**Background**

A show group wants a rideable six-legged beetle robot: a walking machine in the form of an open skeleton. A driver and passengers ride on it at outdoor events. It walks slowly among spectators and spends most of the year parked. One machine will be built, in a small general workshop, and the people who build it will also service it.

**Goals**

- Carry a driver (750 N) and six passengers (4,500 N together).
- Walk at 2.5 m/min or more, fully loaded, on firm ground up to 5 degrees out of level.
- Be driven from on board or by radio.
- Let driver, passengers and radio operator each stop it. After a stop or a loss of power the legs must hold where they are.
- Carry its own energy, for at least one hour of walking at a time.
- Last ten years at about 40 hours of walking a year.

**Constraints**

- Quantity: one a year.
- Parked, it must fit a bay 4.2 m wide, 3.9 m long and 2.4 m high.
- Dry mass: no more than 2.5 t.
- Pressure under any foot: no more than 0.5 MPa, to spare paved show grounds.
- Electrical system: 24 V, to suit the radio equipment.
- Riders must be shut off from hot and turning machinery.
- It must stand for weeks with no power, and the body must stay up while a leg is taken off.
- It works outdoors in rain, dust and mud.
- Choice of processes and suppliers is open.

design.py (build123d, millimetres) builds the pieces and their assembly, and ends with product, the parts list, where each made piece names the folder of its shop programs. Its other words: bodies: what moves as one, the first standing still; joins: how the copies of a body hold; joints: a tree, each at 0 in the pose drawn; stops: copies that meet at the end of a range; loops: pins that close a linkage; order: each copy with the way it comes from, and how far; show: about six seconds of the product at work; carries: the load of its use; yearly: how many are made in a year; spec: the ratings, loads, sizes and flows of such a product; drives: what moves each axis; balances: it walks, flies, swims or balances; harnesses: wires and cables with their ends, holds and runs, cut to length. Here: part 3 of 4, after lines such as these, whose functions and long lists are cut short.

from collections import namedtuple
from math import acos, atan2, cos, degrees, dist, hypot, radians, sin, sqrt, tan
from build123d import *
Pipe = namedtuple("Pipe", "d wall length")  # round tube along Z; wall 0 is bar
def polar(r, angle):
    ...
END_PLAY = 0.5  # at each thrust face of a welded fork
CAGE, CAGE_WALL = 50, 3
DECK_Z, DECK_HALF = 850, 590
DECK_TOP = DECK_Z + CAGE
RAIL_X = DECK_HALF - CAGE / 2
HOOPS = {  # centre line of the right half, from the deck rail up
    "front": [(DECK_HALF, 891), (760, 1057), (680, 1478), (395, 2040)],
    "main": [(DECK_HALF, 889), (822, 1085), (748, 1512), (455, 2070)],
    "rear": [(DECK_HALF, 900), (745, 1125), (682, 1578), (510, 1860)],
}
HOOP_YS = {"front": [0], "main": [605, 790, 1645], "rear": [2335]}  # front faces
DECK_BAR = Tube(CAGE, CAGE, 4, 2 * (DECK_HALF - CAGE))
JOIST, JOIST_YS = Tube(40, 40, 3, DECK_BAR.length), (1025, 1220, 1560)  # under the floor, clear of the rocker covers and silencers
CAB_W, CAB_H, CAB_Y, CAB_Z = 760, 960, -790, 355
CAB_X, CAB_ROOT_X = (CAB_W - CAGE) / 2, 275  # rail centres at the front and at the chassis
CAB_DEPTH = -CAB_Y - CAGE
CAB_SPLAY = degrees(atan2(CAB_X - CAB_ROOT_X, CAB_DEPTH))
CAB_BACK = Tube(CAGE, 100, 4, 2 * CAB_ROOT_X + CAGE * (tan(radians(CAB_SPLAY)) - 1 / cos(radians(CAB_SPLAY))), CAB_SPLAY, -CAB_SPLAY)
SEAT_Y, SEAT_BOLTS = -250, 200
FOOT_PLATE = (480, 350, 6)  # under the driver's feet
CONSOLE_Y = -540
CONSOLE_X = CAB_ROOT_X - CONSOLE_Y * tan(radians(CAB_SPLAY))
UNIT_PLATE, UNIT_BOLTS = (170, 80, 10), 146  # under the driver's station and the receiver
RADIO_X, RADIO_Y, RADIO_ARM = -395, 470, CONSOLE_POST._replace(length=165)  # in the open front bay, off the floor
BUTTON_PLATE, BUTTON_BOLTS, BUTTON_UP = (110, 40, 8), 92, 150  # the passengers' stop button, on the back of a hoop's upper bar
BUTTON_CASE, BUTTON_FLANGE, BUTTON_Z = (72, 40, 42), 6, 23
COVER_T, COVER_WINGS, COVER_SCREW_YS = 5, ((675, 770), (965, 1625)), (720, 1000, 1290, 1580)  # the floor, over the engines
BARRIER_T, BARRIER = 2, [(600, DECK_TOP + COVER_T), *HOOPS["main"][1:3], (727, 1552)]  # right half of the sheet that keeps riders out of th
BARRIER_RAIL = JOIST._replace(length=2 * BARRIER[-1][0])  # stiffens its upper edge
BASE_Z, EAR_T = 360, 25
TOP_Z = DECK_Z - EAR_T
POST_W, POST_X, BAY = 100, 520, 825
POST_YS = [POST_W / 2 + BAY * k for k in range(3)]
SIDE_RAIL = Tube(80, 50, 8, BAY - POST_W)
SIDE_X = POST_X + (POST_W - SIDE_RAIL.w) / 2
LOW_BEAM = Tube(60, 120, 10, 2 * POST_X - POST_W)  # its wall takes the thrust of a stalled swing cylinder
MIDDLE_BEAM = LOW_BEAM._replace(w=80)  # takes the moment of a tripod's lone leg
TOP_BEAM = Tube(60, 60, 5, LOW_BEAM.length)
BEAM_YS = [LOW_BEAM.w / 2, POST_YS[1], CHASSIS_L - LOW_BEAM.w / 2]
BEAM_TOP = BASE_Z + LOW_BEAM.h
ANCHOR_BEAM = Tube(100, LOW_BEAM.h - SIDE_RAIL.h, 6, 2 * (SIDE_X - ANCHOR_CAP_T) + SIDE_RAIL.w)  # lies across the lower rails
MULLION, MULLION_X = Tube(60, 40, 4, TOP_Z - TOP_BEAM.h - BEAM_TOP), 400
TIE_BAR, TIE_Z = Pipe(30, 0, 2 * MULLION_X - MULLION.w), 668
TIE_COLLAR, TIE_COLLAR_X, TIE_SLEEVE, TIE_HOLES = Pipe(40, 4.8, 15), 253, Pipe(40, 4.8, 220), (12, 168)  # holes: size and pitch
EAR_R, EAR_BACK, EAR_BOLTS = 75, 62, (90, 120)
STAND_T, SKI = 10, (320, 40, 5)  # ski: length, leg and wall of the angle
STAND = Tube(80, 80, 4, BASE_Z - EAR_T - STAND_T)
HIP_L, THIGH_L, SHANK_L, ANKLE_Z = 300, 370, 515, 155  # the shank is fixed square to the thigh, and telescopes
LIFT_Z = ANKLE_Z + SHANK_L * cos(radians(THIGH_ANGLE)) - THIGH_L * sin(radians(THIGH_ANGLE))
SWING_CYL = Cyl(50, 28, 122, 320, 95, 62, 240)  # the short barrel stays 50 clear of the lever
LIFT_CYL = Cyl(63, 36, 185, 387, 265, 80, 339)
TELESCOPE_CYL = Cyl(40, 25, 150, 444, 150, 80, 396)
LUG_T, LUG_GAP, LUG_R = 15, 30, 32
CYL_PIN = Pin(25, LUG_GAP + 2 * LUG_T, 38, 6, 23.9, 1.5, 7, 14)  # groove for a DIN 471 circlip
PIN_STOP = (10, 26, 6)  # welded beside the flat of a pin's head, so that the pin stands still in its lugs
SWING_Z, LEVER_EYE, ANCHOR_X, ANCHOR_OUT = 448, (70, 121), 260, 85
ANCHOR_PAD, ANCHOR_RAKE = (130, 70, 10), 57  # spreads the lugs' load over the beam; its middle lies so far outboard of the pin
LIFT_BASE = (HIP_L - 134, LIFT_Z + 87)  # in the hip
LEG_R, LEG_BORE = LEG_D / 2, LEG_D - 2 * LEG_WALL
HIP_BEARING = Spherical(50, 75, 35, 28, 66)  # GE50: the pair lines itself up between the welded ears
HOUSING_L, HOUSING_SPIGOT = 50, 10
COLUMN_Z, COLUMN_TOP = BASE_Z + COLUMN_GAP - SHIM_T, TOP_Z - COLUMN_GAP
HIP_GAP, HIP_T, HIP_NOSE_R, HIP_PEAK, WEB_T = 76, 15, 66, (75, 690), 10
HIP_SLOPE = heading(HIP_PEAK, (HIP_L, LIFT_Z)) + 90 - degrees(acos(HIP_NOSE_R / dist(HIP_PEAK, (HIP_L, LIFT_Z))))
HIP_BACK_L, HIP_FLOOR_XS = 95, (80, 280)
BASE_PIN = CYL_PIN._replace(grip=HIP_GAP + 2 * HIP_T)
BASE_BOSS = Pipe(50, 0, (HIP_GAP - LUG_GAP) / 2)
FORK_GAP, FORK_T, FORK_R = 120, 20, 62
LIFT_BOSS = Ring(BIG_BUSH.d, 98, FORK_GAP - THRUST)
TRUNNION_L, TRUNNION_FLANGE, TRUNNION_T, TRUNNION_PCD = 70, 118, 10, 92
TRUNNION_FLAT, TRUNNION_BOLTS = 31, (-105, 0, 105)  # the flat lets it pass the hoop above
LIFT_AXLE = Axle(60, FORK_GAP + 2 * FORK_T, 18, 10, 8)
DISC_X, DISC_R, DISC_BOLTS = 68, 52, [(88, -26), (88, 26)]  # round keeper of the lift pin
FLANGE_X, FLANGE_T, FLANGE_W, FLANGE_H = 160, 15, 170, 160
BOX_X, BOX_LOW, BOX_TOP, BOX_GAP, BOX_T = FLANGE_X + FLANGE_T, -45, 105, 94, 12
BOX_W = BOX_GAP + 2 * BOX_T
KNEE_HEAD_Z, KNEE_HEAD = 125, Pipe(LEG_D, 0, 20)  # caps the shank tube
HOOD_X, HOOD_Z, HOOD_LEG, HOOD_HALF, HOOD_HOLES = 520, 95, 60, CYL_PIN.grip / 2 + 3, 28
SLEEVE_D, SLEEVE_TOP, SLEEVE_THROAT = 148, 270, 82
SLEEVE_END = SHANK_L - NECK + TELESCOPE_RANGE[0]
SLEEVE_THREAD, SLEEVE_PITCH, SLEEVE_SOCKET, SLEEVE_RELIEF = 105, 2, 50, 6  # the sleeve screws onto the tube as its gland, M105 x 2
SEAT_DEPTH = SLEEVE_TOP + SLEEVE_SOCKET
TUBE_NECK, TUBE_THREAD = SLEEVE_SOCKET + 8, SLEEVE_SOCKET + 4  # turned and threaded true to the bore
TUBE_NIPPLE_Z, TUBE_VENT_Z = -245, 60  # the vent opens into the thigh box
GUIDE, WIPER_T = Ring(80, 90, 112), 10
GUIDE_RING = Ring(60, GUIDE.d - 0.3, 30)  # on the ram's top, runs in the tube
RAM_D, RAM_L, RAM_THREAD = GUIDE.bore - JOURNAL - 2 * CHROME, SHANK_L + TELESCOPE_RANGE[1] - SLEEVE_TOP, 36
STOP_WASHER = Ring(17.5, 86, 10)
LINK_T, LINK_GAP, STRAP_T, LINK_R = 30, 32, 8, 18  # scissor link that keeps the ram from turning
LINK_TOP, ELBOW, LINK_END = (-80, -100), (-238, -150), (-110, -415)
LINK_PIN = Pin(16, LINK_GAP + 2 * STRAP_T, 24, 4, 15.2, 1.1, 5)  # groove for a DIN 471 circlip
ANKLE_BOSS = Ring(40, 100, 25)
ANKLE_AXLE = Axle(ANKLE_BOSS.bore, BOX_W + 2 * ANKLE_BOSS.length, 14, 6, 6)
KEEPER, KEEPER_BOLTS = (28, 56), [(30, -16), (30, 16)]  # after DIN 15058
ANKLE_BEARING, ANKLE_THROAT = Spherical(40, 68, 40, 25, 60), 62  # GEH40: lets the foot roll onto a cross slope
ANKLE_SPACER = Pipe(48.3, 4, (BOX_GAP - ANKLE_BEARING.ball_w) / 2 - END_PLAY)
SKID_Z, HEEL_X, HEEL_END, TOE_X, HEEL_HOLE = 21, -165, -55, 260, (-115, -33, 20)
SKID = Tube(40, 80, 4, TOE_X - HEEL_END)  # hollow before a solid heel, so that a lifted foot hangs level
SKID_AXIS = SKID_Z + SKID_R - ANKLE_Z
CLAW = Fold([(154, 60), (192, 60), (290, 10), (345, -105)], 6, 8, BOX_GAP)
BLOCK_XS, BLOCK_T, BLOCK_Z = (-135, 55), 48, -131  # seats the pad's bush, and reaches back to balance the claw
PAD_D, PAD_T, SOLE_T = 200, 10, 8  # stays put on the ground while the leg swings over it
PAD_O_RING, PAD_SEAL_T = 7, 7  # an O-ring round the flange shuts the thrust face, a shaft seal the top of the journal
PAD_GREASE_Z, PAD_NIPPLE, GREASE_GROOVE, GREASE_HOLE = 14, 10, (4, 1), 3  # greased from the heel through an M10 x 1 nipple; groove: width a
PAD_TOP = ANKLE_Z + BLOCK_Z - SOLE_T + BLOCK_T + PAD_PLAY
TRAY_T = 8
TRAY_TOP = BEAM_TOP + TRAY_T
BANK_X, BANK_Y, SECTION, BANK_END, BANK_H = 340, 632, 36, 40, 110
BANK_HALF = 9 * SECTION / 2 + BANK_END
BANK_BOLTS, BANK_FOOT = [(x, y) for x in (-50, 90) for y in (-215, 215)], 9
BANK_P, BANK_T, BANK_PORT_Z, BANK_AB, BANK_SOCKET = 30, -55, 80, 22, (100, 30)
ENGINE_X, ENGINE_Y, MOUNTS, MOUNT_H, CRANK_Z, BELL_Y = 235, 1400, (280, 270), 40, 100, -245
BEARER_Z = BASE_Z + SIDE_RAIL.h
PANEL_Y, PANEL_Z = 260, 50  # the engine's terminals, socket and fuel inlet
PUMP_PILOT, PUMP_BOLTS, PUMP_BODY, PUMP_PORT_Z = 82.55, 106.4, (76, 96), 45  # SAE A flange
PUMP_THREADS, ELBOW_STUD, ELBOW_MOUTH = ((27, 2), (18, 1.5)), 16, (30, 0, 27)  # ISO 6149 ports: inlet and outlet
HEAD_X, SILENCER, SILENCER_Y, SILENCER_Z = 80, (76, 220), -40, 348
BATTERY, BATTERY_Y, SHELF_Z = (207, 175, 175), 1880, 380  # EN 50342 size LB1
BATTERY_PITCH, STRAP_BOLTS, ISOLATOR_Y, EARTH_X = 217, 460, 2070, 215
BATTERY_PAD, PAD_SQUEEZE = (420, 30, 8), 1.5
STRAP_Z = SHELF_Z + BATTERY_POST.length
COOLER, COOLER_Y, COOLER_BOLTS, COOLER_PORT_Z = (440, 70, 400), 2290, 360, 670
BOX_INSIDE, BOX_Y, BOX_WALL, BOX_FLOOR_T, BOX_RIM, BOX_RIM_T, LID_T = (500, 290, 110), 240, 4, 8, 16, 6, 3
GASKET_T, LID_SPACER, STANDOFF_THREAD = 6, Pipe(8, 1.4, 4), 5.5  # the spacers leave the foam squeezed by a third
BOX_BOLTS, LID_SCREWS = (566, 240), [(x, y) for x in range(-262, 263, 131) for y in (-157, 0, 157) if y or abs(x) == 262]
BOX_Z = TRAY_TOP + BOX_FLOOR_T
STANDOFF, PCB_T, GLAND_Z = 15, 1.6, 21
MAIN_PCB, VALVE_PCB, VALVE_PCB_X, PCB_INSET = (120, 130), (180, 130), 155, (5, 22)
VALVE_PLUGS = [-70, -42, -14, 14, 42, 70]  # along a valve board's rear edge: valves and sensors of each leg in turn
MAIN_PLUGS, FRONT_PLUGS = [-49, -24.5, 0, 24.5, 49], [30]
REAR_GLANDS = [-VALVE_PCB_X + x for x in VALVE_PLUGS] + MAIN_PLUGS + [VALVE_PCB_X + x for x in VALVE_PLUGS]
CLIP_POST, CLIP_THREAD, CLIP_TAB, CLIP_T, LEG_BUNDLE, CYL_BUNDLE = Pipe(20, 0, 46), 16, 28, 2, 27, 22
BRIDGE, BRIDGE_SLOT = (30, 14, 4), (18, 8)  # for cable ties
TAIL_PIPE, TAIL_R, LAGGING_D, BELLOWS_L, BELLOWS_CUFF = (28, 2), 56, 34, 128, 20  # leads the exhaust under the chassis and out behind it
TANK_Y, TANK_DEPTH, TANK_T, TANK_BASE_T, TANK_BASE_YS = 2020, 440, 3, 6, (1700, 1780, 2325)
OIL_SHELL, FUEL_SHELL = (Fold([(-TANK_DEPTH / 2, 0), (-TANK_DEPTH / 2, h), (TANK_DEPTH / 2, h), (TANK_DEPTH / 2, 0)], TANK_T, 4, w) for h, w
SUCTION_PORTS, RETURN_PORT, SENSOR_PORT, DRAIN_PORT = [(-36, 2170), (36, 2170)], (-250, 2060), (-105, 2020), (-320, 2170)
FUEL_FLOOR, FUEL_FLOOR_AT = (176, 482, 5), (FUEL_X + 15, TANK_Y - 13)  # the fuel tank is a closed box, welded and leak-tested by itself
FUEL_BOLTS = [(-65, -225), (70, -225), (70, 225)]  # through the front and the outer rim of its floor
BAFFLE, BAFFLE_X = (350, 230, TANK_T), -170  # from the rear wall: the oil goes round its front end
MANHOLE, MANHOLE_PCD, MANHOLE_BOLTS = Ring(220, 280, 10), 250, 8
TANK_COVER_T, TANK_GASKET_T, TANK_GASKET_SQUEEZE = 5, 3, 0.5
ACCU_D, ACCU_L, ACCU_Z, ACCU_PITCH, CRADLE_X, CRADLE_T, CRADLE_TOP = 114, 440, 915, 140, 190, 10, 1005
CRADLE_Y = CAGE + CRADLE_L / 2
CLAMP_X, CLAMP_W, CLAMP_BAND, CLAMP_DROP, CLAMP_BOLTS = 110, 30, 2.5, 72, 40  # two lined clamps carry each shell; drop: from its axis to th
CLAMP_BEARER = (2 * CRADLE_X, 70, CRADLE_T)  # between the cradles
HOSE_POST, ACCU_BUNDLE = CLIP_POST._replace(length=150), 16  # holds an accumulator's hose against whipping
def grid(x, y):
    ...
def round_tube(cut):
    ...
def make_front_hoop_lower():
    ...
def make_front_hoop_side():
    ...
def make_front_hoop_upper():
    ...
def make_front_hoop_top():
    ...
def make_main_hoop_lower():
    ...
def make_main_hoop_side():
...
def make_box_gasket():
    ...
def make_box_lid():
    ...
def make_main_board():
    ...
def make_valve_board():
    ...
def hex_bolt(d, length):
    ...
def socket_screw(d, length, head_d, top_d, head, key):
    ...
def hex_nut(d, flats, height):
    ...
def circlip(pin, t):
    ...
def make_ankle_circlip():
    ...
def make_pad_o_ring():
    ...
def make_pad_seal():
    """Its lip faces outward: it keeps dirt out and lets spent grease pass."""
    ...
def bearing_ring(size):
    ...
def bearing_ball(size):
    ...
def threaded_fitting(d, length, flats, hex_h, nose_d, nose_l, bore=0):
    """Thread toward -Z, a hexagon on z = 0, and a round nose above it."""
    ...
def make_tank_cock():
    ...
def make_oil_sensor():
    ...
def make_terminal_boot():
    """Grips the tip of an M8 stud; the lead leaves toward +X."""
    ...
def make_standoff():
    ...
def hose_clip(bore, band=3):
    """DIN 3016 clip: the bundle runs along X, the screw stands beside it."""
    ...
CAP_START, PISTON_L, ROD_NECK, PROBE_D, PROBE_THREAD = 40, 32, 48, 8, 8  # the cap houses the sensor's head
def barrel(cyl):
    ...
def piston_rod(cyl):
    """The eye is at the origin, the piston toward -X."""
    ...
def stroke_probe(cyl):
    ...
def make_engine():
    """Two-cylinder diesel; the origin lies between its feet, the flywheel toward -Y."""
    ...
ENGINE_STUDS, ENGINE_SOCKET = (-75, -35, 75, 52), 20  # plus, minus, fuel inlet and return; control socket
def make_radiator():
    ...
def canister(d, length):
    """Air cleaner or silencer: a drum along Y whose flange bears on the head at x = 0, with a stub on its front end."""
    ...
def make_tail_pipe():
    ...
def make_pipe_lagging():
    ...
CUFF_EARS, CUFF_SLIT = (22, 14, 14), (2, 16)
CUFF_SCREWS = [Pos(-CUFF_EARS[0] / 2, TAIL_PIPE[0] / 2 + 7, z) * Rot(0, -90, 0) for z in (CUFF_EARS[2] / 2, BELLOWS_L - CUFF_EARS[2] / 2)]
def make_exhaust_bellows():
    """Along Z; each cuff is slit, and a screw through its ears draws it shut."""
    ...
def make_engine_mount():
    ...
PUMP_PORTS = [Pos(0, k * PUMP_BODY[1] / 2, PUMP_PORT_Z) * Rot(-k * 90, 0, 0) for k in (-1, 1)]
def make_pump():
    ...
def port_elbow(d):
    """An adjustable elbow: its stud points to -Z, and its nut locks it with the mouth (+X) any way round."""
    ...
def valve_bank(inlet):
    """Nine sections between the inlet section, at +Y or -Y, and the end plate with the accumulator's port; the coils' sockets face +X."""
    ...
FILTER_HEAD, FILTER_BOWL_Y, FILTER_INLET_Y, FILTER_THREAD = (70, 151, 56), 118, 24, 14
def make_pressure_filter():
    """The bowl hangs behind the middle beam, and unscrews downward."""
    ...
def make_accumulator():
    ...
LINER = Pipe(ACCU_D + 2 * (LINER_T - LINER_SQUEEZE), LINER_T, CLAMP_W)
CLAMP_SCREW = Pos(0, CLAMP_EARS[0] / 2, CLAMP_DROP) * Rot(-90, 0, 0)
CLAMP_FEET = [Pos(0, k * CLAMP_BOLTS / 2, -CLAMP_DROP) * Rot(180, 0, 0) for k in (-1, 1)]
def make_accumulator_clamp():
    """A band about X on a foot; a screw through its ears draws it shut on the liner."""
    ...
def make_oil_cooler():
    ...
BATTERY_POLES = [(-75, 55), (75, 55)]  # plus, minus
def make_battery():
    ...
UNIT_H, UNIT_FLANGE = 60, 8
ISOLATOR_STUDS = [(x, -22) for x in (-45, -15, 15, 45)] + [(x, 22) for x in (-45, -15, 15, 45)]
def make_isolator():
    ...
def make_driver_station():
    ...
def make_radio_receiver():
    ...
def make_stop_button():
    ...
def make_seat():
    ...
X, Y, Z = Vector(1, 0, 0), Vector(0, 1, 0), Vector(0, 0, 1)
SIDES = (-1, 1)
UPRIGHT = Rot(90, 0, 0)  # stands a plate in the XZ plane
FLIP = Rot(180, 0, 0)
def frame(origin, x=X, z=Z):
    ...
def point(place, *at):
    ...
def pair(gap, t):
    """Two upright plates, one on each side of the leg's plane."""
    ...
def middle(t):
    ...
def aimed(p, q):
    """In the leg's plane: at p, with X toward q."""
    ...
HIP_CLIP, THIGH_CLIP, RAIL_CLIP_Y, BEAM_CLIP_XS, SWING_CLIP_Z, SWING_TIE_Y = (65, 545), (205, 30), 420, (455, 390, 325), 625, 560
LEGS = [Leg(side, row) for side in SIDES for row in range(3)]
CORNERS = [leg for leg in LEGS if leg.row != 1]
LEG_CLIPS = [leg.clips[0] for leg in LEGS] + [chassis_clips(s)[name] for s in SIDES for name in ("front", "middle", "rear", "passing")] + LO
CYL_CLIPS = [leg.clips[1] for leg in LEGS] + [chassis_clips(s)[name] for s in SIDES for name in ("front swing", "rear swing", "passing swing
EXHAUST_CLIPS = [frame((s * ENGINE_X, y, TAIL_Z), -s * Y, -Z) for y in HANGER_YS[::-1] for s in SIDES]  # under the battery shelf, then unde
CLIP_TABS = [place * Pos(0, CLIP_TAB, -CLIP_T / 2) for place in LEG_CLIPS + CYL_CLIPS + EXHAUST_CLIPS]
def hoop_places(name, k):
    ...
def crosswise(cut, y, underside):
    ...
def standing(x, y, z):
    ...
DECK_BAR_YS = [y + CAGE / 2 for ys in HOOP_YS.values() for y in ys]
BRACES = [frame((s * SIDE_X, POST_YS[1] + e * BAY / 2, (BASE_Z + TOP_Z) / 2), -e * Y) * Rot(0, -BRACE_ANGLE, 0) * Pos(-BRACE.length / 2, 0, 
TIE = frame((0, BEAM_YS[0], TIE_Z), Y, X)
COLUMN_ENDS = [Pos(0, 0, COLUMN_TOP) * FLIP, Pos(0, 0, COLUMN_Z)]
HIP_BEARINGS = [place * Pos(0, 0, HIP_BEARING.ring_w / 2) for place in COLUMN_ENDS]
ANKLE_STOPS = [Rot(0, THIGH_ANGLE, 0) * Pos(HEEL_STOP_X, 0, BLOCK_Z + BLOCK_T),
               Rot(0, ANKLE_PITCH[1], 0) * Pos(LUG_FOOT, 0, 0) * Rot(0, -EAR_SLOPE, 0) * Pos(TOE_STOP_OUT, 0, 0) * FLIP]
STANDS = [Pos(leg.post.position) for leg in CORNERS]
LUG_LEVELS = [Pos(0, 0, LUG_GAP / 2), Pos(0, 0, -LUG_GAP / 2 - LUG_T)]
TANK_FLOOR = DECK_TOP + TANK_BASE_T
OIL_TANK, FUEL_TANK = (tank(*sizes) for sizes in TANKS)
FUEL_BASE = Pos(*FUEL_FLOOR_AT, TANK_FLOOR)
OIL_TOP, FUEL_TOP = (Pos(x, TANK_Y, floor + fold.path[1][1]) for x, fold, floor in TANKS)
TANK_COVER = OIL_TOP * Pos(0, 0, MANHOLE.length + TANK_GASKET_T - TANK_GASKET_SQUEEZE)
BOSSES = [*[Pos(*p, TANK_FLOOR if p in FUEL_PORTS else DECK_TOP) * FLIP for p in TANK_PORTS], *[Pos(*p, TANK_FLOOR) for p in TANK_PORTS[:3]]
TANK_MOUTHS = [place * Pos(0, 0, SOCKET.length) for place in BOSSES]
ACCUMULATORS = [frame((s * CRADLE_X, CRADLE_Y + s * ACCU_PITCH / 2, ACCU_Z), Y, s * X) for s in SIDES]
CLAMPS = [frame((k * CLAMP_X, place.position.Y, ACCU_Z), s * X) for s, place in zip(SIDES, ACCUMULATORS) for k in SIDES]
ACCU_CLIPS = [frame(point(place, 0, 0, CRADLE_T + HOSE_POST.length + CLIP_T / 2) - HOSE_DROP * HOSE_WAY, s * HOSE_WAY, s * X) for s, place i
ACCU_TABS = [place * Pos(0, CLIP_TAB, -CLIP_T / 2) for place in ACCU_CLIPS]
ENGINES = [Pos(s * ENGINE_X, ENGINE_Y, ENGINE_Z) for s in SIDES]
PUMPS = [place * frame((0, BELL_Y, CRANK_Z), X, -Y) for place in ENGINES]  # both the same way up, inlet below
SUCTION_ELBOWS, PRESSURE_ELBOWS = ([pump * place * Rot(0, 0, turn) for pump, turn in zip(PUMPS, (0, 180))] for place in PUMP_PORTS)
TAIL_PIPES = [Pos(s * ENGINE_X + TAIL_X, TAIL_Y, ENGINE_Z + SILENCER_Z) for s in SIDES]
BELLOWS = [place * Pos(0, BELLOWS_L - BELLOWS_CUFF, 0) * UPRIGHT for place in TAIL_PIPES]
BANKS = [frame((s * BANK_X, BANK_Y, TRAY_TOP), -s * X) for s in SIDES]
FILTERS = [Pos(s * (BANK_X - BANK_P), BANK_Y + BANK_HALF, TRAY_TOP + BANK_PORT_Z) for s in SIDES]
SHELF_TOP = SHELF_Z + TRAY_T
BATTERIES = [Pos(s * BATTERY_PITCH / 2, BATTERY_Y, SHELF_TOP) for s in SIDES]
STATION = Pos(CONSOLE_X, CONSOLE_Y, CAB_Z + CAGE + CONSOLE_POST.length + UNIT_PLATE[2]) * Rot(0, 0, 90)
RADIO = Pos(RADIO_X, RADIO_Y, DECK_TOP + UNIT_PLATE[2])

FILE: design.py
BUTTON = hoop_places("main", 2)[0] * Pos(BUTTON_UP, 0, CAGE / 2 + BUTTON_PLATE[2])
ISOLATOR = Pos(0, ISOLATOR_Y, SHELF_TOP)
LIVE_STUDS = [  # each under a boot, with X the way its lead leaves
    *[(f"Battery-{k + 1}", BATTERIES[k] * frame((*BATTERY_POLES[pole], BATTERY[2]), Y)) for k, pole in ((0, 0), (0, 1), (1, 0))],
    *[("Isolator-1", ISOLATOR * frame((*ISOLATOR_STUDS[k], UNIT_H), out)) for k, out in ((0, -Y), (2, -Y), (4, -X), (5, Y))],
    *[(f"Diesel engine-{k}", place * frame((ENGINE_STUDS[0], PANEL_Y, PANEL_Z), Z, Y)) for k, place in enumerate(ENGINES, 1)],
]
CONTROL_BOX = Pos(0, BOX_Y, BOX_Z)
LID_Z = BOX_INSIDE[2] + BOX_RIM_T + LID_SPACER.length
GLANDS = [CONTROL_BOX * frame((x, e * BOX_OUTSIDE[1] / 2, GLAND_Z), X, e * Y) for e, xs in ((1, REAR_GLANDS), (-1, FRONT_PLUGS)) for x in xs]
MULTIPLE_GLANDS = [REAR_GLANDS.index(x) for x in (*[s * VALVE_PCB_X + x for s in SIDES for x in VALVE_PLUGS[1::2]], MAIN_PLUGS[2])]
SINGLE_GLANDS = [k for k in range(len(GLANDS)) if k not in MULTIPLE_GLANDS]
GLAND_NAMES = {k: f"{piece}-{n}" for piece, ks in (("Cable gland", SINGLE_GLANDS), ("Multiple gland", MULTIPLE_GLANDS)) for n, k in enumerate(ks, 1)}
CHASSIS_BRIDGES = {  # by the copy that each is welded to
    "Cab rail-2": [frame(((CAB_ROOT_X + CONSOLE_X) / 2, CONSOLE_Y / 2, CAB_Z + CAGE), (*polar(1, 90 + CAB_SPLAY), 0))],
    "Top beam-3": [frame((x, BEAM_YS[2], TOP_Z - TOP_BEAM.h), Y, -Z) for x, _ in SUCTION_PORTS],
    **{f"Post-{k}": [frame((s * (POST_X - POST_W / 2), POST_YS[2], TRAY_TOP + 50), Y, -s * X)] for k, s in zip((3, 6), SIDES)},
    **{f"Side rail-{k}": [frame((s * SIDE_X, SWING_TIE_Y, TOP_Z - SIDE_RAIL.h), X, -Z)] for k, s in zip((5, 7), SIDES)},
}
CAGE_BRIDGES = {
    "Clamp bearer-2": [frame((-CLAMP_X / 2, ACCUMULATORS[1].position.Y, ACCU_Z - CLAMP_DROP - CLAMP_BEARER[2]), X, -Z)],
    "Receiver arm-1": [frame((RADIO_X, RADIO_Y, DECK_TOP - RADIO_ARM.h), Y, -Z)],
    **{f"Main hoop {part}-1": [hoop_places("main", k)[0] * Pos(x, 0, CAGE / 2) for x in xs] for k, (part, xs) in enumerate((("lower", [130]), ("side", [100, 340])))},
}
BRIDGES = {**CHASSIS_BRIDGES, "Battery strap-1": [frame((0, BATTERY_Y, STRAP_Z + TRAY_T), Y)], **CAGE_BRIDGES}
BRIDGE_LIST = [(host, place) for host, places in BRIDGES.items() for place in places]
ADAPTORS = [frame((s * (BANK_X - BANK_P), BANK_Y - BANK_HALF, TRAY_TOP + BANK_PORT_Z), X, -Y) for s in SIDES]
CYLINDERS = {"swing": SWING_CYL, "lift": LIFT_CYL, "telescope": TELESCOPE_CYL}


def at(piece, places):
    return [place * piece for place in places]


def on_legs(piece, link, *places):
    return [getattr(leg, link) * place * piece for leg in LEGS for place in places]


def facing(length):
    """Two bushes that enter a bore of this length across the leg from its two ends."""
    return [frame(-k * length / 2 * Y, X, k * Y) for k in SIDES]


if __name__ == "__main__":
    assembly = Compound(children=[
        *at(make_post(), [standing(leg.side * POST_X, POST_YS[leg.row], BASE_Z) for leg in LEGS]),  # Post
        *at(make_low_beam(), [crosswise(LOW_BEAM, y, BASE_Z) for y in BEAM_YS[::2]]),  # Low beam
        crosswise(MIDDLE_BEAM, BEAM_YS[1], BASE_Z) * make_middle_beam(),  # Middle beam-1
        *at(make_top_beam(), [crosswise(TOP_BEAM, y, TOP_Z - TOP_BEAM.h) for y in BEAM_YS]),  # Top beam
        *at(make_side_rail(), [frame((s * SIDE_X, y + POST_W / 2, z), Y) for z in (BASE_Z + SIDE_RAIL.h / 2, TOP_Z - SIDE_RAIL.h / 2) for s in SIDES for y in POST_YS[:2]]),  # Side rail
        *at(make_side_brace(), BRACES),  # Side brace
        crosswise(ANCHOR_BEAM, ANCHOR_BEAM_Y, BEARER_Z) * make_anchor_beam(),  # Anchor beam-1
        *at(make_anchor_cap(), [frame((s * ANCHOR_BEAM.length / 2, ANCHOR_BEAM_Y, BEARER_Z + ANCHOR_BEAM.h / 2), Y, s * X) for s in SIDES]),  # Anchor cap
        *at(make_mullion(), [standing(s * MULLION_X, BEAM_YS[0], BEAM_TOP) for s in SIDES]),  # Mullion
        TIE * Pos(0, 0, -TIE_BAR.length / 2) * make_tie_bar(),  # Tie bar-1
        TIE * Pos(0, 0, -TIE_SLEEVE.length / 2) * make_tie_sleeve(),  # Tie sleeve-1
        *at(make_tie_collar(), [TIE * Pos(0, 0, s * TIE_COLLAR_X - TIE_COLLAR.length / 2) for s in SIDES]),  # Tie collar
        *at(make_corner_ear(), [Pos(0, 0, z) * leg.post * Pos(0, 0, -EAR_T / 2) for leg in CORNERS for z in (TOP_Z + EAR_T / 2, BASE_Z - EAR_T / 2)]),  # Corner ear
        *at(make_middle_ear(), [Pos(0, 0, z) * leg.post * Pos(0, 0, -EAR_T / 2) for leg in LEGS[1::3] for z in (TOP_Z + EAR_T / 2, BASE_Z - EAR_T / 2)]),  # Middle ear
        *on_legs(make_anchor_lug(), "anchor", *LUG_LEVELS),  # Anchor lug
        *on_legs(make_anchor_pad(), "anchor", Pos(ANCHOR_RAKE, ANCHOR_OUT, 0) * UPRIGHT),  # Anchor pad
        Pos(0, 0, BEAM_TOP) * make_tray(),  # Tray-1
        *at(make_engine_bearer(), [Pos(0, ENGINE_Y + k * MOUNTS[1] / 2, BEARER_Z) for k in SIDES]),  # Engine bearer
        Pos(0, SHELF_Y, SHELF_Z) * make_battery_shelf(),  # Battery shelf-1
        Pos(0, BATTERY_Y, SHELF_TOP) * make_battery_frame(),  # Battery frame-1
        *at(make_stand(), [place * standing(0, 0, 0) for place in STANDS]),  # Stand
        *at(make_stand_plate(), [place * Pos(0, 0, STAND.length) for place in STANDS]),  # Stand plate
        *at(make_stand_ski(), [place * Pos(0, leg.end * SKI[0] / 4, 0) * frame(k * STAND.w / 2 * X, -k * Y) for leg, place in zip(CORNERS, STANDS) for k in SIDES]),  # Stand ski
        *at(hex_bolt(12, 30), [place * Pos(x, y, STAND.length) * FLIP for place in STANDS for x, y in grid(*EAR_BOLTS)]),  # Stand bolt
        *at(make_cab_bar(), [Pos(0, CAB_Y + CAGE / 2, CAB_Z + CAB_H / 2) * Rot(0, a, 0) * Pos(-CAB_X, 0, (CAGE - CAB_H) / 2) * UPRIGHT for a in (0, 180)]),  # Cab bar
        *at(make_cab_upright(), [frame((s * CAB_X, CAB_Y + CAGE / 2, CAB_Z + CAGE / 2), Z, -s * Y) for s in SIDES]),  # Cab upright
        *at(make_cab_rail(), [frame((s * CAB_X, -CAB_DEPTH, CAB_Z + CAGE / 2), (s * (CAB_ROOT_X - CAB_X), CAB_DEPTH, 0), s * Z) for s in SIDES]),  # Cab rail
        crosswise(CAB_BACK, -CAGE / 2, CAB_Z) * make_cab_back(),  # Cab back-1
        frame((0, -CAB_DEPTH, CAB_Z + CAGE / 2), Y) * make_cab_spine(),  # Cab spine-1
        Pos(0, CAB_Y + (CAGE + FOOT_PLATE[1]) / 2, CAB_Z - FOOT_PLATE[2]) * make_foot_plate(),  # Foot plate-1
        standing(CONSOLE_X, CONSOLE_Y, CAB_Z + CAGE) * Rot(CAB_SPLAY, 0, 0) * make_console_post(),  # Console post-1
        *at(make_unit_plate(), [place * Pos(0, 0, -UNIT_PLATE[2]) for place in (STATION, RADIO)]),  # Unit plate
        *at(make_deck_rail(), [frame((s * RAIL_X, 0, DECK_Z + CAGE / 2), Y) for s in SIDES]),  # Deck rail
        *at(make_deck_bar(), [crosswise(DECK_BAR, y, DECK_Z) for y in DECK_BAR_YS]),  # Deck bar

        *at(make_floor_joist(), [crosswise(JOIST, y, DECK_TOP - JOIST.h) for y in JOIST_YS]),  # Floor joist
        frame((RADIO_X, HOOP_YS["main"][0], DECK_TOP - RADIO_ARM.h / 2), -Y) * make_receiver_arm(),  # Receiver arm-1
        BUTTON * Pos(0, 0, -BUTTON_PLATE[2]) * make_button_plate(),  # Button plate-1
        Pos(0, HOOP_YS["main"][0], 0) * UPRIGHT * make_front_barrier(),  # Front barrier-1
        crosswise(BARRIER_RAIL, HOOP_YS["main"][0] - BARRIER_T - BARRIER_RAIL.w / 2, BARRIER[-1][1] - BARRIER_RAIL.h) * make_barrier_rail(),  # Barrier rail-1
        *at(make_crush_sleeve(), [*[Pos(0, SEAT_Y + k * SEAT_BOLTS / 2, CAB_Z) for k in SIDES], *[Pos(s * RAIL_X, y, DECK_Z) for y in RAIL_HOLES for s in SIDES]]),  # Crush sleeve
        *at(hex_bolt(12, 70), [Pos(s * RAIL_X, y, DECK_TOP) for s in SIDES for y in DECK_BOLT_YS]),  # Deck bolt
        Pos(0, 0, DECK_TOP) * make_engine_cover(),  # Engine cover-1
        *at(socket_screw(6, 12, 10.5, 6, 3.3, 4), [Pos(x, y, DECK_TOP + COVER_T) for x, y in COVER_SCREWS]),  # Cover screw
        *at(make_front_hoop_lower(), hoop_places("front", 0)),  # Front hoop lower
        *at(make_front_hoop_side(), hoop_places("front", 1)),  # Front hoop side
        *at(make_front_hoop_upper(), hoop_places("front", 2)),  # Front hoop upper
        *at(make_front_hoop_top(), hoop_places("front", 3)),  # Front hoop top
        *at(make_main_hoop_lower(), hoop_places("main", 0)),  # Main hoop lower
        *at(make_main_hoop_side(), hoop_places("main", 1)),  # Main hoop side
        *at(make_main_hoop_upper(), hoop_places("main", 2)),  # Main hoop upper
        *at(make_main_hoop_top(), hoop_places("main", 3)),  # Main hoop top
        *at(make_rear_hoop_lower(), hoop_places("rear", 0)),  # Rear hoop lower
        *at(make_rear_hoop_side(), hoop_places("rear", 1)),  # Rear hoop side
        *at(make_rear_hoop_upper(), hoop_places("rear", 2)),  # Rear hoop upper
        *at(make_rear_hoop_top(), hoop_places("rear", 3)),  # Rear hoop top
        *at(make_trunnion(), [place for leg in LEGS for place in leg.trunnions]),  # Trunnion
        *at(make_trunnion_shim(), [leg.trunnions[1] for leg in LEGS]),  # Trunnion shim
        *at(hex_bolt(12, 30), [place * Pos(*polar(TRUNNION_PCD / 2, a), -TRUNNION_T) * FLIP for leg in LEGS for place in leg.trunnions for a in TRUNNION_BOLTS]),  # Trunnion bolt
        *on_legs(make_column(), "hip", Pos(0, 0, COLUMN_Z + HOUSING_L)),  # Column
        *on_legs(make_column_end(), "hip", *COLUMN_ENDS),  # Column end
        *on_legs(bearing_ring(HIP_BEARING), "hip", *HIP_BEARINGS),  # Hip bearing
        *on_legs(bearing_ball(HIP_BEARING), "hip", *HIP_BEARINGS),  # Hip bearing ball
        *on_legs(make_hip_side(), "hip", *pair(HIP_GAP, HIP_T)),  # Hip side
        *on_legs(make_hip_back(), "hip", Pos(HIP_PEAK[0], 0, HIP_PEAK[1]) * Rot(0, -HIP_SLOPE, 0) * Pos(HIP_BACK_L / 2, 0, -WEB_T)),  # Hip back
        *on_legs(make_hip_floor(), "hip", Pos(sum(HIP_FLOOR_XS) / 2, 0, LIFT_Z - HIP_NOSE_R)),  # Hip floor
        *on_legs(make_hip_bracket(), "bracket", Pos()),  # Hip bracket
        *on_legs(make_base_boss(), "hip", *[Pos(LIFT_BASE[0], 0, LIFT_BASE[1]) * p for p in pair(LUG_GAP, BASE_BOSS.length)]),  # Base boss
        *on_legs(make_lift_boss(), "thigh", middle(LIFT_BOSS.length)),  # Lift boss
        *on_legs(make_swing_lever(), "lever", *LUG_LEVELS),  # Swing lever
        *on_legs(make_hip_bush(), "thigh", *facing(LIFT_BOSS.length)),  # Hip bush
        *on_legs(make_thigh_cheek(), "thigh", *pair(FORK_GAP, FORK_T)),  # Thigh cheek
        *on_legs(make_pin_guard(), "disc", Pos()),  # Pin guard
        *on_legs(make_thigh_flange(), "thigh", frame((FLANGE_X, 0, (BOX_LOW + BOX_TOP) / 2), Y, X)),  # Thigh flange
        *on_legs(make_thigh_side(), "thigh", *pair(BOX_GAP, BOX_T)),  # Thigh side
        *on_legs(make_thigh_web(), "thigh", Pos(0, 0, BOX_TOP - WEB_T), Pos(0, 0, BOX_LOW)),  # Thigh web
        *on_legs(make_knee_head(), "thigh", Pos(THIGH_L, 0, KNEE_HEAD_Z)),  # Knee head
        *on_legs(make_lift_lug(), "thigh", *pair(LUG_GAP, LUG_T)),  # Lift lug
        *on_legs(make_knee_lug(), "thigh", *pair(LUG_GAP, LUG_T)),  # Knee lug
        *on_legs(make_knee_hood(), "thigh", frame((HOOD_X, 0, HOOD_Z), -Y)),  # Knee hood
        *on_legs(make_lift_pin(), "lift_pin", Pos()),  # Lift pin
        *on_legs(make_keeper_disc(), "disc", Pos()),  # Keeper disc
        *on_legs(hex_bolt(12, 25), "disc", *[Pos(*p, LIFT_AXLE.keeper_t) for p in DISC_BOLTS]),  # Disc bolt
        *on_legs(make_ankle_pin(), "ankle_pin", Pos()),  # Ankle pin
        *on_legs(make_keeper(), "keeper", Pos()),  # Keeper
        *on_legs(hex_bolt(8, 16), "keeper", *[Pos(*p, ANKLE_AXLE.keeper_t) for p in KEEPER_BOLTS]),  # Keeper bolt
        *at(threaded_fitting(8, 6, 9, 4, 6.5, 7), [place for leg in LEGS for place in (
            *[t * Pos(0, 0, -TRUNNION_T) * FLIP for t in leg.trunnions], leg.disc * Pos(0, 0, LIFT_AXLE.tail),
            leg.shank * frame((-LEG_R, 0, TUBE_NIPPLE_Z), Z, -X), leg.keeper * Pos(0, 0, ANKLE_AXLE.tail))]),  # Grease nipple
        *on_legs(make_shank_tube(), "shank", Pos(0, 0, -SEAT_DEPTH)),  # Shank tube
        *on_legs(make_sleeve(), "shank", Pos(0, 0, -SLEEVE_END)),  # Sleeve
        *on_legs(make_guide_bush(), "shank", Pos(0, 0, -SLEEVE_TOP) * FLIP),  # Guide bush
        *on_legs(round_tube(Pipe(GUIDE.d + 0.3, (GUIDE.d - GUIDE.bore) / 2 + 0.15, WIPER_T)), "shank", Pos(0, 0, -SLEEVE_END)),  # Wiper ring
        *on_legs(make_ram(), "ram", FLIP),  # Ram
        *on_legs(make_ram_ear(), "ram", *pair(LUG_GAP, LUG_T)),  # Ram ear
        *on_legs(make_guide_ring(), "ram", Pos(0, 0, RAM_L)),  # Guide ring
        *on_legs(bearing_ring(ANKLE_BEARING), "ankle", Pos()),  # Ankle bearing
        *on_legs(bearing_ball(ANKLE_BEARING), "ankle", Pos()),  # Ankle bearing ball
        *on_legs(make_ankle_circlip(), "ankle", Pos(0, 0, ANKLE_BEARING.ring_w / 2)),  # Ankle circlip
        *on_legs(make_ankle_spacer(), "foot", *pair(ANKLE_BEARING.ball_w, ANKLE_SPACER.length)),  # Ankle spacer
        *at(make_stop_washer(), [place for leg in LEGS for place in (leg.ram * Pos(0, 0, RAM_L + GUIDE_RING.length), leg.pad * Pos(0, 0, PAD_TOP))]),  # Stop washer
        *on_legs(hex_bolt(16, 40), "ram", Pos(0, 0, RAM_L + GUIDE_RING.length + STOP_WASHER.length)),  # Ram bolt
        *on_legs(make_link_lug(), "shank", *pair(LINK_GAP, STRAP_T)),  # Link lug
        *on_legs(make_ram_lug(), "shank", middle(LINK_T)),  # Ram lug
        *on_legs(make_upper_link(), "shank", aimed(LINK_TOP, ELBOW) * middle(LINK_T)),  # Upper link
        *on_legs(make_lower_link(), "shank", *[aimed(ELBOW, LINK_END) * p for p in pair(LINK_GAP, STRAP_T)]),  # Lower link
        *on_legs(make_link_web(), "shank", aimed(ELBOW, LINK_END) * Pos(dist(ELBOW, LINK_END) / 2, 0, -STRAP_T / 2)),  # Link web
        *at(make_link_pin(), [place for leg in LEGS for place in leg.link_pins]),  # Link pin
        *at(circlip(LINK_PIN, 1), [place * Pos(0, 0, LINK_PIN.grip + END_PLAY) for leg in LEGS for place in leg.link_pins]),  # Link circlip
        *on_legs(make_foot_side(), "foot", *pair(BOX_GAP, BOX_T)),  # Foot side
        *on_legs(make_ankle_boss(), "foot", *pair(BOX_W, ANKLE_BOSS.length)),  # Ankle boss
        *on_legs(make_skid(), "foot", *[Pos(HEEL_END, -k * (BOX_W + SKID.w) / 2, SKID_AXIS) for k in SIDES]),  # Skid
        *on_legs(make_skid_heel(), "foot", *pair(BOX_W, SKID.w)),  # Skid heel
        *on_legs(make_skid_toe(), "foot", *[Pos(TOE_X, 0, SKID_AXIS) * p for p in pair(BOX_W, SKID.w)]),  # Skid toe
        *on_legs(make_sole(), "foot", Pos(0, 0, -ANKLE_Z)),  # Sole
        *on_legs(make_foot_pad(), "pad", Pos()),  # Foot pad
        *on_legs(hex_bolt(16, 40), "pad", Pos(0, 0, PAD_TOP + STOP_WASHER.length)),  # Pad bolt
        *on_legs(make_foot_block(), "foot", Pos(0, 0, BLOCK_Z)),  # Foot block
        *on_legs(make_pad_bush(), "foot", Pos(0, 0, BLOCK_Z)),  # Pad bush
        *on_legs(make_pad_o_ring(), "foot", Pos(0, 0, (BLOCK_Z + SOLE_T + PAD_T - ANKLE_Z) / 2)),  # Pad O-ring
        *on_legs(make_pad_seal(), "foot", Pos(0, 0, BLOCK_Z + BLOCK_T - PAD_SEAL_T)),  # Pad seal
        *on_legs(threaded_fitting(PAD_NIPPLE, 6, 11, 4, 6.5, 7), "foot", frame((BLOCK_XS[0], 0, BLOCK_Z + PAD_GREASE_Z), Z, -X)),  # Pad nipple
        *on_legs(make_claw(), "foot", middle(CLAW.width)),  # Claw
        *on_legs(make_ankle_stop(), "ram", *ANKLE_STOPS),  # Ankle stop
        *at(barrel(SWING_CYL), [leg.barrel["swing"] for leg in LEGS]),  # Swing cylinder
        *at(piston_rod(SWING_CYL), [leg.rod["swing"] for leg in LEGS]),  # Swing piston rod
        *at(stroke_probe(SWING_CYL), [leg.barrel["swing"] for leg in LEGS]),  # Swing stroke sensor
        *at(barrel(LIFT_CYL), [leg.barrel["lift"] for leg in LEGS]),  # Lift cylinder
        *at(piston_rod(LIFT_CYL), [leg.rod["lift"] for leg in LEGS]),  # Lift piston rod
        *at(stroke_probe(LIFT_CYL), [leg.barrel["lift"] for leg in LEGS]),  # Lift stroke sensor
        *at(barrel(TELESCOPE_CYL), [leg.barrel["telescope"] for leg in LEGS]),  # Telescope cylinder
        *at(piston_rod(TELESCOPE_CYL), [leg.rod["telescope"] for leg in LEGS]),  # Telescope piston rod
        *at(stroke_probe(TELESCOPE_CYL), [leg.barrel["telescope"] for leg in LEGS]),  # Telescope stroke sensor
        *at(make_cylinder_pin(), [place for leg in LEGS for place in leg.pins]),  # Cylinder pin
        *on_legs(make_base_pin(), "base_pin", Pos()),  # Base pin
        *at(make_pin_stop(), [place * Pos(-CYL_PIN.flat - END_PLAY - PIN_STOP[0] / 2, 0, 0) * FLIP for leg in LEGS for place in (*leg.pins, leg.base_pin)]),  # Pin stop
        *at(circlip(CYL_PIN, 1.2), [place * Pos(0, 0, END_PLAY) for leg in LEGS for place in (*[p * Pos(0, 0, CYL_PIN.grip) for p in leg.pins], leg.base_pin * Pos(0, 0, BASE_PIN.grip))]),  # Circlip
        *at(make_clip_post(), CLIP_TABS[:-2]),  # Clip post
        *at(make_hanger_post(), CLIP_TABS[-2:]),  # Hanger post
        *at(make_tie_bridge(), [place * middle(BRIDGE[2]) for _, place in BRIDGE_LIST]),  # Tie bridge
        *at(hose_clip(LEG_BUNDLE), LEG_CLIPS),  # Large hose clip
        *at(hose_clip(CYL_BUNDLE), CYL_CLIPS),  # Small hose clip
        *at(hose_clip(LAGGING_D, 1), EXHAUST_CLIPS),  # Exhaust clip
        *at(socket_screw(8, 12, 14, 8, 4.4, 5), [place * Pos(0, 0, CLIP_T) for place in CLIP_TABS + ACCU_TABS]),  # Clip screw
        *at(make_engine(), ENGINES),  # Diesel engine
        *at(make_radiator(), ENGINES),  # Radiator
        *at(canister(*SILENCER), [place * Pos(HEAD_X, SILENCER_Y, SILENCER_Z) for place in ENGINES]),  # Silencer
        *at(make_exhaust_bellows(), BELLOWS),  # Exhaust bellows
        *at(socket_screw(6, 25, 10, 10, 6, 5), [place * screw for place in BELLOWS for screw in CUFF_SCREWS]),  # Cuff screw
        *at(make_tail_pipe(), TAIL_PIPES),  # Tail pipe
        *at(make_pipe_lagging(), TAIL_PIPES),  # Pipe lagging
        *at(canister(84, 180), [place * frame((-HEAD_X, 0, 330), -X) for place in ENGINES]),  # Air cleaner
        *at(make_engine_mount(), [place * Pos(x, y, -MOUNT_H) for place in ENGINES for x, y in grid(*MOUNTS)]),  # Engine mount
        *at(hex_bolt(10, 25), [place * Pos(x, y, 8) for place in ENGINES for x, y in grid(*MOUNTS)]),  # Engine bolt
        *at(make_pump(), PUMPS),  # Pump
        *at(socket_screw(10, 25, 16, 16, 10, 8), [place * Pos(k * PUMP_BOLTS / 2, 0, 10) for place in PUMPS for k in SIDES]),  # Pump screw
        *at(port_elbow(PUMP_THREADS[0][0]), SUCTION_ELBOWS),  # Suction elbow
        *at(port_elbow(PUMP_THREADS[1][0]), PRESSURE_ELBOWS),  # Pressure elbow
        BANKS[0] * valve_bank(1),  # Valve bank-1
        BANKS[1] * valve_bank(-1),  # Left valve bank-1
        *at(make_pressure_filter(), FILTERS),  # Pressure filter
        *at(threaded_fitting(22, FILTER_THREAD, 27, 8, 18, 14, 7), ADAPTORS),  # Port adaptor
        *at(hex_bolt(8, 16), [place * Pos(x, y, BANK_FOOT) for place in BANKS for x, y in BANK_BOLTS]),  # Bank bolt
        *at(make_cradle(), [frame((s * CRADLE_X, CRADLE_Y, 0), s * Y, s * X) for s in SIDES]),  # Cradle
        *at(make_accumulator(), ACCUMULATORS),  # Accumulator
        *at(hex_nut(42, 60, 14), [place * Pos(0, 0, CRADLE_T) for place in ACCUMULATORS]),  # Accumulator nut
        *at(make_clamp_bearer(), [Pos(0, place.position.Y, ACCU_Z - CLAMP_DROP - CLAMP_BEARER[2]) for place in ACCUMULATORS]),  # Clamp bearer
        *at(make_accumulator_clamp(), CLAMPS),  # Accumulator clamp
        *at(round_tube(LINER), [place * frame(-CLAMP_W / 2 * X, Y, X) for place in CLAMPS]),  # Clamp liner
        *at(socket_screw(8, 25, 13, 13, 8, 6), [place * CLAMP_SCREW for place in CLAMPS]),  # Clamp screw
        *at(hex_bolt(8, 20), [place * foot * Pos(0, 0, CLAMP_BEARER[2]) for place in CLAMPS for foot in CLAMP_FEET]),  # Clamp bolt
        *at(make_hose_post(), ACCU_TABS),  # Hose post
        *at(hose_clip(ACCU_BUNDLE), ACCU_CLIPS),  # Single hose clip
        Pos(0, 0, DECK_TOP) * make_tank_base(),  # Tank base-1
        OIL_TANK * make_oil_tank_shell(),  # Oil tank shell-1
        *at(make_oil_tank_end(), [OIL_TANK * Pos(0, 0, z) for z in (TANK_T, OIL_SHELL.width - 2 * TANK_T)]),  # Oil tank end
        frame((BAFFLE_X, TANK_Y + (TANK_DEPTH - BAFFLE[0]) / 2 - TANK_T, TANK_FLOOR + BAFFLE[1] / 2), Y, X) * make_tank_baffle(),  # Tank baffle-1
        OIL_TOP * make_tank_ring(),  # Tank ring-1
        OIL_TOP * Pos(0, 0, MANHOLE.length) * make_tank_gasket(),  # Tank gasket-1
        TANK_COVER * make_tank_cover(),  # Tank cover-1
        *at(hex_bolt(8, 16), [TANK_COVER * Pos(x, y, TANK_COVER_T) for x, y in MANHOLE_SCREWS]),  # Tank cover bolt
        FUEL_TANK * make_fuel_tank_shell(),  # Fuel tank shell-1
        *at(make_fuel_tank_end(), [FUEL_TANK * Pos(0, 0, z) for z in (TANK_T, FUEL_SHELL.width - 2 * TANK_T)]),  # Fuel tank end
        FUEL_BASE * make_fuel_tank_floor(),  # Fuel tank floor-1
        *at(hex_bolt(8, 16), [FUEL_BASE * Pos(*p, FUEL_FLOOR[2]) for p in FUEL_BOLTS]),  # Fuel tank bolt
        *at(make_tank_boss(), BOSSES),  # Tank boss
        *at(make_tank_cock(), TANK_MOUTHS[:2]),  # Tank cock
        TANK_MOUTHS[2] * threaded_fitting(27, 16, 36, 20, 24, 10),  # Return valve-1
        TANK_MOUTHS[3] * make_oil_sensor(),  # Oil sensor-1
        TANK_MOUTHS[4] * threaded_fitting(27, 16, 36, 10, 34, 20),  # Fuel strainer-1
        TANK_MOUTHS[5] * threaded_fitting(27, 16, 32, 10, 30, 20),  # Fuel return-1
        TANK_MOUTHS[6] * threaded_fitting(27, 16, 32, 10, 20, 1),  # Drain plug-1
        *at(threaded_fitting(27, 16, 36, 14, 60, 100), TANK_MOUTHS[7:9]),  # Suction strainer
        TANK_MOUTHS[9] * threaded_fitting(27, 16, 36, 14, 64, 80),  # Return diffuser-1
        *at(threaded_fitting(27, 14, 32, 6, 50, 14), TANK_MOUTHS[10:]),  # Filler breather
        *at(hex_bolt(12, 70), [Pos(*p, TANK_FLOOR) for p in TANK_BOLTS]),  # Tank bolt
        *at(hex_nut(12, 18, 10.8), [Pos(*p, DECK_Z) * FLIP for p in TANK_BOLTS]),  # Tank nut
        Pos(0, COOLER_Y, DECK_TOP) * make_oil_cooler(),  # Oil cooler-1
        *at(hex_bolt(8, 20), [Pos(s * COOLER_BOLTS / 2, COOLER_Y, DECK_TOP + TANK_BASE_T) for s in SIDES]),  # Cooler bolt
        *at(make_battery(), BATTERIES),  # Battery
        Pos(0, BATTERY_Y, STRAP_Z) * make_battery_strap(),  # Battery strap-1
        Pos(0, BATTERY_Y, STRAP_Z - BATTERY_PAD[2]) * make_battery_pad(),  # Battery pad-1
        *at(make_battery_post(), [Pos(s * STRAP_BOLTS / 2, BATTERY_Y, STRAP_Z) for s in SIDES]),  # Battery post
        Pos(EARTH_X, ISOLATOR_Y, SHELF_TOP + 2) * socket_screw(8, 10, 14, 8, 4.4, 5),  # Earth screw-1
        *at(hex_bolt(8, 16), [Pos(s * STRAP_BOLTS / 2, BATTERY_Y, STRAP_Z + TRAY_T) for s in SIDES]),  # Battery bolt
        ISOLATOR * make_isolator(),  # Isolator-1
        *at(make_terminal_boot(), [place for _, place in LIVE_STUDS]),  # Terminal boot
        STATION * make_driver_station(),  # Driver station-1
        RADIO * make_radio_receiver(),  # Radio receiver-1
        BUTTON * make_stop_button(),  # Stop button-1
        *at(socket_screw(5, 12, 8.5, 8.5, 5, 4), [BUTTON * Pos(k * BUTTON_BOLTS / 2, 0, BUTTON_FLANGE) for k in SIDES]),  # Button screw
        *at(socket_screw(8, 16, 13, 13, 8, 6), [place * Pos(k * UNIT_BOLTS / 2, 0, UNIT_FLANGE) for place in (ISOLATOR, STATION, RADIO) for k in SIDES]),  # Unit screw
        Pos(0, SEAT_Y, CAB_Z + CAGE) * make_seat(),  # Seat-1
        *at(hex_bolt(12, 70), [Pos(0, SEAT_Y + k * SEAT_BOLTS / 2, CAB_Z) * FLIP for k in SIDES]),  # Seat bolt
        CONTROL_BOX * Pos(0, 0, -BOX_FLOOR_T) * make_box_floor(),  # Box floor-1
        CONTROL_BOX * frame((0, -BOX_INSIDE[1] / 2, BOX_INSIDE[2] / 2), X, -Y) * make_box_front(),  # Box front-1
        CONTROL_BOX * frame((0, BOX_OUTSIDE[1] / 2, BOX_INSIDE[2] / 2), X, -Y) * make_box_back(),  # Box back-1
        *at(make_box_side(), [CONTROL_BOX * frame((s * BOX_INSIDE[0] / 2, 0, BOX_INSIDE[2] / 2), Y, s * X) for s in SIDES]),  # Box side
        CONTROL_BOX * Pos(0, 0, BOX_INSIDE[2]) * make_box_rim(),  # Box rim-1
        CONTROL_BOX * Pos(0, 0, LID_Z - LID_SPACER.length) * make_box_gasket(),  # Box gasket-1
        *at(round_tube(LID_SPACER), [CONTROL_BOX * Pos(x, y, LID_Z - LID_SPACER.length) for x, y in LID_SCREWS]),  # Lid spacer
        CONTROL_BOX * Pos(0, 0, LID_Z) * make_box_lid(),  # Box lid-1
        *at(socket_screw(5, 12, 9.5, 5.5, 2.75, 3), [CONTROL_BOX * Pos(x, y, LID_Z + LID_T) for x, y in LID_SCREWS]),  # Lid screw
        *at(hex_bolt(8, 16), [CONTROL_BOX * Pos(x, y) for x, y in grid(*BOX_BOLTS)]),  # Box bolt
        *at(threaded_fitting(16, 8, 19, 5, 18, 16, 7.8), [GLANDS[k] for k in SINGLE_GLANDS]),  # Cable gland
        *at(threaded_fitting(16, 8, 19, 5, 18, 16, 10.5), [GLANDS[k] for k in MULTIPLE_GLANDS]),  # Multiple gland
        *at(make_standoff(), [CONTROL_BOX * Pos(x, y) for x, y in PCB_POSTS]),  # Standoff
        CONTROL_BOX * Pos(0, 0, STANDOFF) * make_main_board(),  # Main board-1
        *at(make_valve_board(), [CONTROL_BOX * Pos(s * VALVE_PCB_X, 0, STANDOFF) for s in SIDES]),  # Valve board
        *at(socket_screw(3, 6, 5.5, 5.5, 3, 2.5), [CONTROL_BOX * Pos(x, y, STANDOFF + PCB_T) for x, y in PCB_POSTS]),  # Board screw
    ])


# ================================================================ pieces
S235, S355, PIN_STEEL = "mild steel S235", "structural steel S355", "alloy steel 42CrMo4"

RED, GREY, DARK, RUST, BROWN, TAN, BRIGHT = "#b03c30 paint", "#74768e paint", "#4f4a5c paint", "#a65a3e paint", "#5e4648 paint", "#8a745e paint", "zinc steel"


def made(material, finish, *names, **more):
    return {name: {"folder": name.lower().replace(" ", "_"), "material": material, "finish": finish, **more} for name in names}


def thread(d, pitch, start, end, male=False):
    return {"male": male, "d": d, "pitch": pitch, "from": list(start), "to": list(end)}


def stud(d, pitch, length):
    return thread(d, pitch, (0, 0, 0), (0, 0, -length), True)


def bought(name, finish, material, grams, *threads, **more):
    return {"bought": name, "finish": finish, "material": material, "grams": grams, **({"threads": list(threads)} if threads else {}), **more}


def cylinder_pieces(axis, barrel_g, rod_g, rod_finish="chrome", sensors="position sensor"):
    cyl = CYLINDERS[axis]
    name = f"hydraulic cylinder {cyl.bore}/{cyl.rod} x {cyl.stroke}, 210 bar, built to length, with greased spherical eyes, load-holding valves and {sensors} 0.5 to 4.5 V"
    return {f"{axis.title()} cylinder": bought(name, "#3c3c50 paint", "steel", barrel_g, thread(PROBE_D, 1, (cyl.cap, 0, 0), (cyl.cap - PROBE_THREAD - 2, 0, 0))),
            f"{axis.title()} piston rod": bought(name, rod_finish, "steel", rod_g),
            f"{axis.title()} stroke sensor": bought(name, "stainless steel", "stainless steel", 60, thread(PROBE_D, 1, (cyl.cap, 0, 0), (cyl.cap - PROBE_THREAD, 0, 0), True))}


ENGINE = ("two-cylinder diesel power pack 12.5 kW at 3600 rpm, with pump coupling, belt guard, lagged silencer, 24 V starter and alternator, "
          "and a controller with electronic governor, glow relay, and oil pressure and coolant temperature shutdown")
BANK = ("nine-section proportional valve bank 40 l/min, coils 24 V 0.4 A, with relief, accumulator charging and dump valve, "
        "and adjustable port relief valves in the 3rd, 6th and 9th sections from the inlet")
CLAMP = "accumulator clamp 114 with foot and rubber liner"
HIP_BEARING_NAME, ANKLE_BEARING_NAME = "spherical plain bearing GE50ES-2RS", "spherical plain bearing GEH40ES-2RS"
HOOP_PARTS = ("lower", "side", "upper", "top")
PIECES = {
    **made(S235, RED, *[f"{hoop.title()} hoop {part}" for hoop in HOOPS for part in HOOP_PARTS], "Deck rail", "Deck bar", "Floor joist", "Crush sleeve", "Cab bar", "Cab upright",
           "Cab rail", "Cab back", "Cab spine", "Foot plate", "Console post", "Receiver arm", "Unit plate", "Button plate", "Front barrier", "Barrier rail", "Stand", "Stand plate"),
    **made(S355, GREY, "Post", "Corner ear", "Middle ear", "Thigh flange", "Knee head", "Hip back", "Keeper disc", "Pin guard"),
    **made(S355, GREY, "Shank tube", threads=[thread(SLEEVE_THREAD, SLEEVE_PITCH, (0, 0, 0), (0, 0, TUBE_THREAD), True)]),
    **made(S355, RUST, "Sleeve", threads=[thread(SLEEVE_THREAD, SLEEVE_PITCH, (0, 0, SLEEVE_L), (0, 0, SLEEVE_SEAT + SLEEVE_RELIEF))]),
    **made(S355, TAN, "Top beam", "Mullion", "Tie bar", "Tie sleeve", "Tie collar", "Lift lug"),
    **made(S355, DARK, "Low beam", "Middle beam", "Side rail", "Side brace", "Anchor beam", "Anchor cap", "Anchor pad", "Anchor lug", "Pin stop", "Column", "Column end", "Hip side", "Hip floor",
           "Base boss", "Lift boss", "Swing lever", "Thigh cheek", "Thigh side", "Thigh web", "Keeper", "Link lug", "Ram lug", "Lower link", "Link web",
           "Ankle boss", "Foot side", "Foot block", "Ankle stop"),
    **made(S235, DARK, "Tray", "Engine bearer", "Battery shelf", "Battery frame", "Battery post", "Battery strap", "Clip post", "Hanger post", "Tie bridge",
           "Tank base", "Oil tank shell", "Oil tank end", "Tank baffle", "Tank ring", "Tank cover", "Tank boss"),
    **made(S355, RUST, "Ram ear", "Knee lug"),
    **made(S355, BROWN, "Upper link"),
    **made(S235, BROWN, "Skid", "Skid heel", "Skid toe", "Claw", "Stand ski", "Fuel tank shell", "Fuel tank end", "Fuel tank floor", "Box floor", "Box front", "Box back", "Box side", "Box rim", "Box lid"),
    **made(S235, "#c4c6d0 paint", "Knee hood", "Hip bracket"),
    **made("aluminium 5052-H32", "aluminium", "Engine cover"),
    **made(S235, GREY, "Cradle", "Clamp bearer", "Hose post"),
    **made(S355, "chrome", "Ram"),
    **made(S355, BRIGHT, "Stop washer", "Foot pad", "Ankle spacer", "Trunnion shim"),
    **made(PIN_STEEL, BRIGHT, "Trunnion", "Lift pin", "Ankle pin", "Cylinder pin", "Base pin", "Link pin"),
    **made("phosphor bronze", "bronze", "Hip bush", "Pad bush", "Guide bush", "Guide ring"),
    **made("stainless steel 304", "stainless steel", "Tail pipe"),
    **made("rubber NR", "black rubber", "Sole", "Battery pad"),
    **made("rubber NBR", "black rubber", "Tank gasket"),
    **made("foam", "black rubber", "Box gasket"),
    **made("FR4", "green plastic", "Main board", "Valve board"),
    **{name: {"bought": size} for size, names in {
        "ISO4017 M16x40": ["Ram bolt", "Pad bolt"], "ISO4017 M12x70": ["Deck bolt", "Tank bolt", "Seat bolt"], "ISO4017 M12x30": ["Stand bolt", "Trunnion bolt"],
        "ISO4017 M12x25": ["Disc bolt"], "ISO4017 M10x25": ["Engine bolt"], "ISO4017 M8x20": ["Cooler bolt", "Clamp bolt"], "ISO4762 M8x25": ["Clamp screw"], "ISO4762 M5x12": ["Button screw"],
        "ISO4017 M8x16": ["Keeper bolt", "Bank bolt", "Box bolt", "Battery bolt", "Tank cover bolt", "Fuel tank bolt"], "ISO4032 M12": ["Tank nut"], "ISO4762 M10x25": ["Pump screw"], "ISO4762 M8x16": ["Unit screw"],
        "ISO4762 M6x25": ["Cuff screw"], "ISO4762 M3x6": ["Board screw"], "ISO7380 M6x12": ["Cover screw"], "ISO7380 M8x12": ["Clip screw"], "ISO7380 M8x10": ["Earth screw"], "ISO7380 M5x12": ["Lid screw"]}.items() for name in names},
    **cylinder_pieces("swing", 3700, 1800), **cylinder_pieces("lift", 5600, 3100), **cylinder_pieces("telescope", 3900, 1900, "blackened steel", "position and pressure sensors"),
    "Hip bearing": bought(HIP_BEARING_NAME, "blackened steel", "steel", 310),
    "Hip bearing ball": bought(HIP_BEARING_NAME, "blackened steel", "steel", 250),
    "Ankle bearing": bought(ANKLE_BEARING_NAME, "blackened steel", "steel", 190),
    "Ankle bearing ball": bought(ANKLE_BEARING_NAME, "blackened steel", "steel", 330),
    "Ankle circlip": bought("circlip DIN 472 68 x 2.5", "blackened steel", "spring steel", 20, flexible=True),
    "Circlip": bought("circlip DIN 471 25 x 1.2", "blackened steel", "spring steel", 2, flexible=True),
    "Link circlip": bought("circlip DIN 471 16 x 1", "blackened steel", "spring steel", 1, flexible=True),
    "Grease nipple": bought("grease nipple DIN 71412 M8 x 1", BRIGHT, "steel", 5, stud(8, 1, 6)),
    "Wiper ring": bought("wiper ring 80 x 90 x 10", "black rubber", "rubber NBR", 20),
    "Pad O-ring": bought("O-ring 79 x 7", "black rubber", "rubber NBR", 13),
    "Pad seal": bought("rotary shaft seal 60 x 70 x 7", "black rubber", "rubber NBR", 12),
    "Pad nipple": bought("grease nipple DIN 71412 M10 x 1", BRIGHT, "steel", 8, stud(PAD_NIPPLE, 1, 6)),
    "Large hose clip": bought(f"rubber-lined hose clip DIN 3016, {LEG_BUNDLE}", BRIGHT, "steel", 25),
    "Small hose clip": bought(f"rubber-lined hose clip DIN 3016, {CYL_BUNDLE}", BRIGHT, "steel", 20),
    "Single hose clip": bought(f"rubber-lined hose clip DIN 3016, {ACCU_BUNDLE}", BRIGHT, "steel", 16),
    "Diesel engine": bought(ENGINE, "#5f8070 paint", "cast iron", 68000,
                            *[thread(10, 1.5, (k * PUMP_BOLTS / 2, BELL_Y, CRANK_Z), (k * PUMP_BOLTS / 2, BELL_Y + 20, CRANK_Z)) for k in SIDES]),
    "Radiator": bought(ENGINE, "black paint", "aluminium", 6000),
    "Silencer": bought(ENGINE, "stainless steel", "stainless steel 304", 2000),
    "Air cleaner": bought(ENGINE, "black paint", "steel", 900),
    "Exhaust bellows": bought("exhaust bellows 28 x 128 with two clamping cuffs", "stainless steel", "stainless steel 304", 300,
                              *[thread(6, 1, point(place, 0, 0, -(CUFF_EARS[0] + CUFF_SLIT[0]) / 2), point(place, 0, 0, -CUFF_EARS[0])) for place in CUFF_SCREWS]),
    "Pipe lagging": bought("foil-faced glass-fibre exhaust wrap band 50 x 1.5", "aluminium", "fabric", 400),
    "Exhaust clip": bought(f"plain pipe clip DIN 3016, {LAGGING_D}", "stainless steel", "stainless steel 304", 23),
    "Engine mount": bought("anti-vibration mount 50 x 40, M10", "black rubber", "steel", 170, stud(10, 1.5, 14), thread(10, 1.5, (0, 0, MOUNT_H), (0, 0, MOUNT_H - 20))),
    "Pump": bought("gear pump 8 cm3, 250 bar, 4000 rpm, clockwise, SAE A, inlet M27 x 2, outlet M18 x 1.5", "dark grey paint", "cast iron", 4200,
                   *[thread(*size, place.position, point(place, 0, 0, -ELBOW_STUD - 4)) for place, size in zip(PUMP_PORTS, PUMP_THREADS)]),
    "Suction elbow": bought("adjustable elbow ISO 6149 M27 x 2, DN19", BRIGHT, "steel", 240, stud(*PUMP_THREADS[0], ELBOW_STUD)),
    "Pressure elbow": bought("adjustable elbow ISO 6149 M18 x 1.5, DN10", BRIGHT, "steel", 130, stud(*PUMP_THREADS[1], ELBOW_STUD)),
    **{name: bought(f"{BANK}, inlet on the {hand}", "blackened steel", "cast iron", 32000,
                    *[thread(22, 1.5, (BANK_P, k * BANK_HALF, BANK_PORT_Z), (BANK_P, k * (BANK_HALF - FILTER_THREAD - 4), BANK_PORT_Z)) for k in SIDES])
       for name, hand in (("Valve bank", "right"), ("Left valve bank", "left"))},
    "Pressure filter": bought("pressure filter 10 um, 40 l/min, 250 bar, outlet stud M22 x 1.5", "#2f4f80 paint", "steel", 2500, thread(22, 1.5, (0, 0, 0), (0, -FILTER_THREAD, 0), True)),
    "Port adaptor": bought("straight adaptor ISO 9974 M22 x 1.5", BRIGHT, "steel", 80, stud(22, 1.5, FILTER_THREAD)),
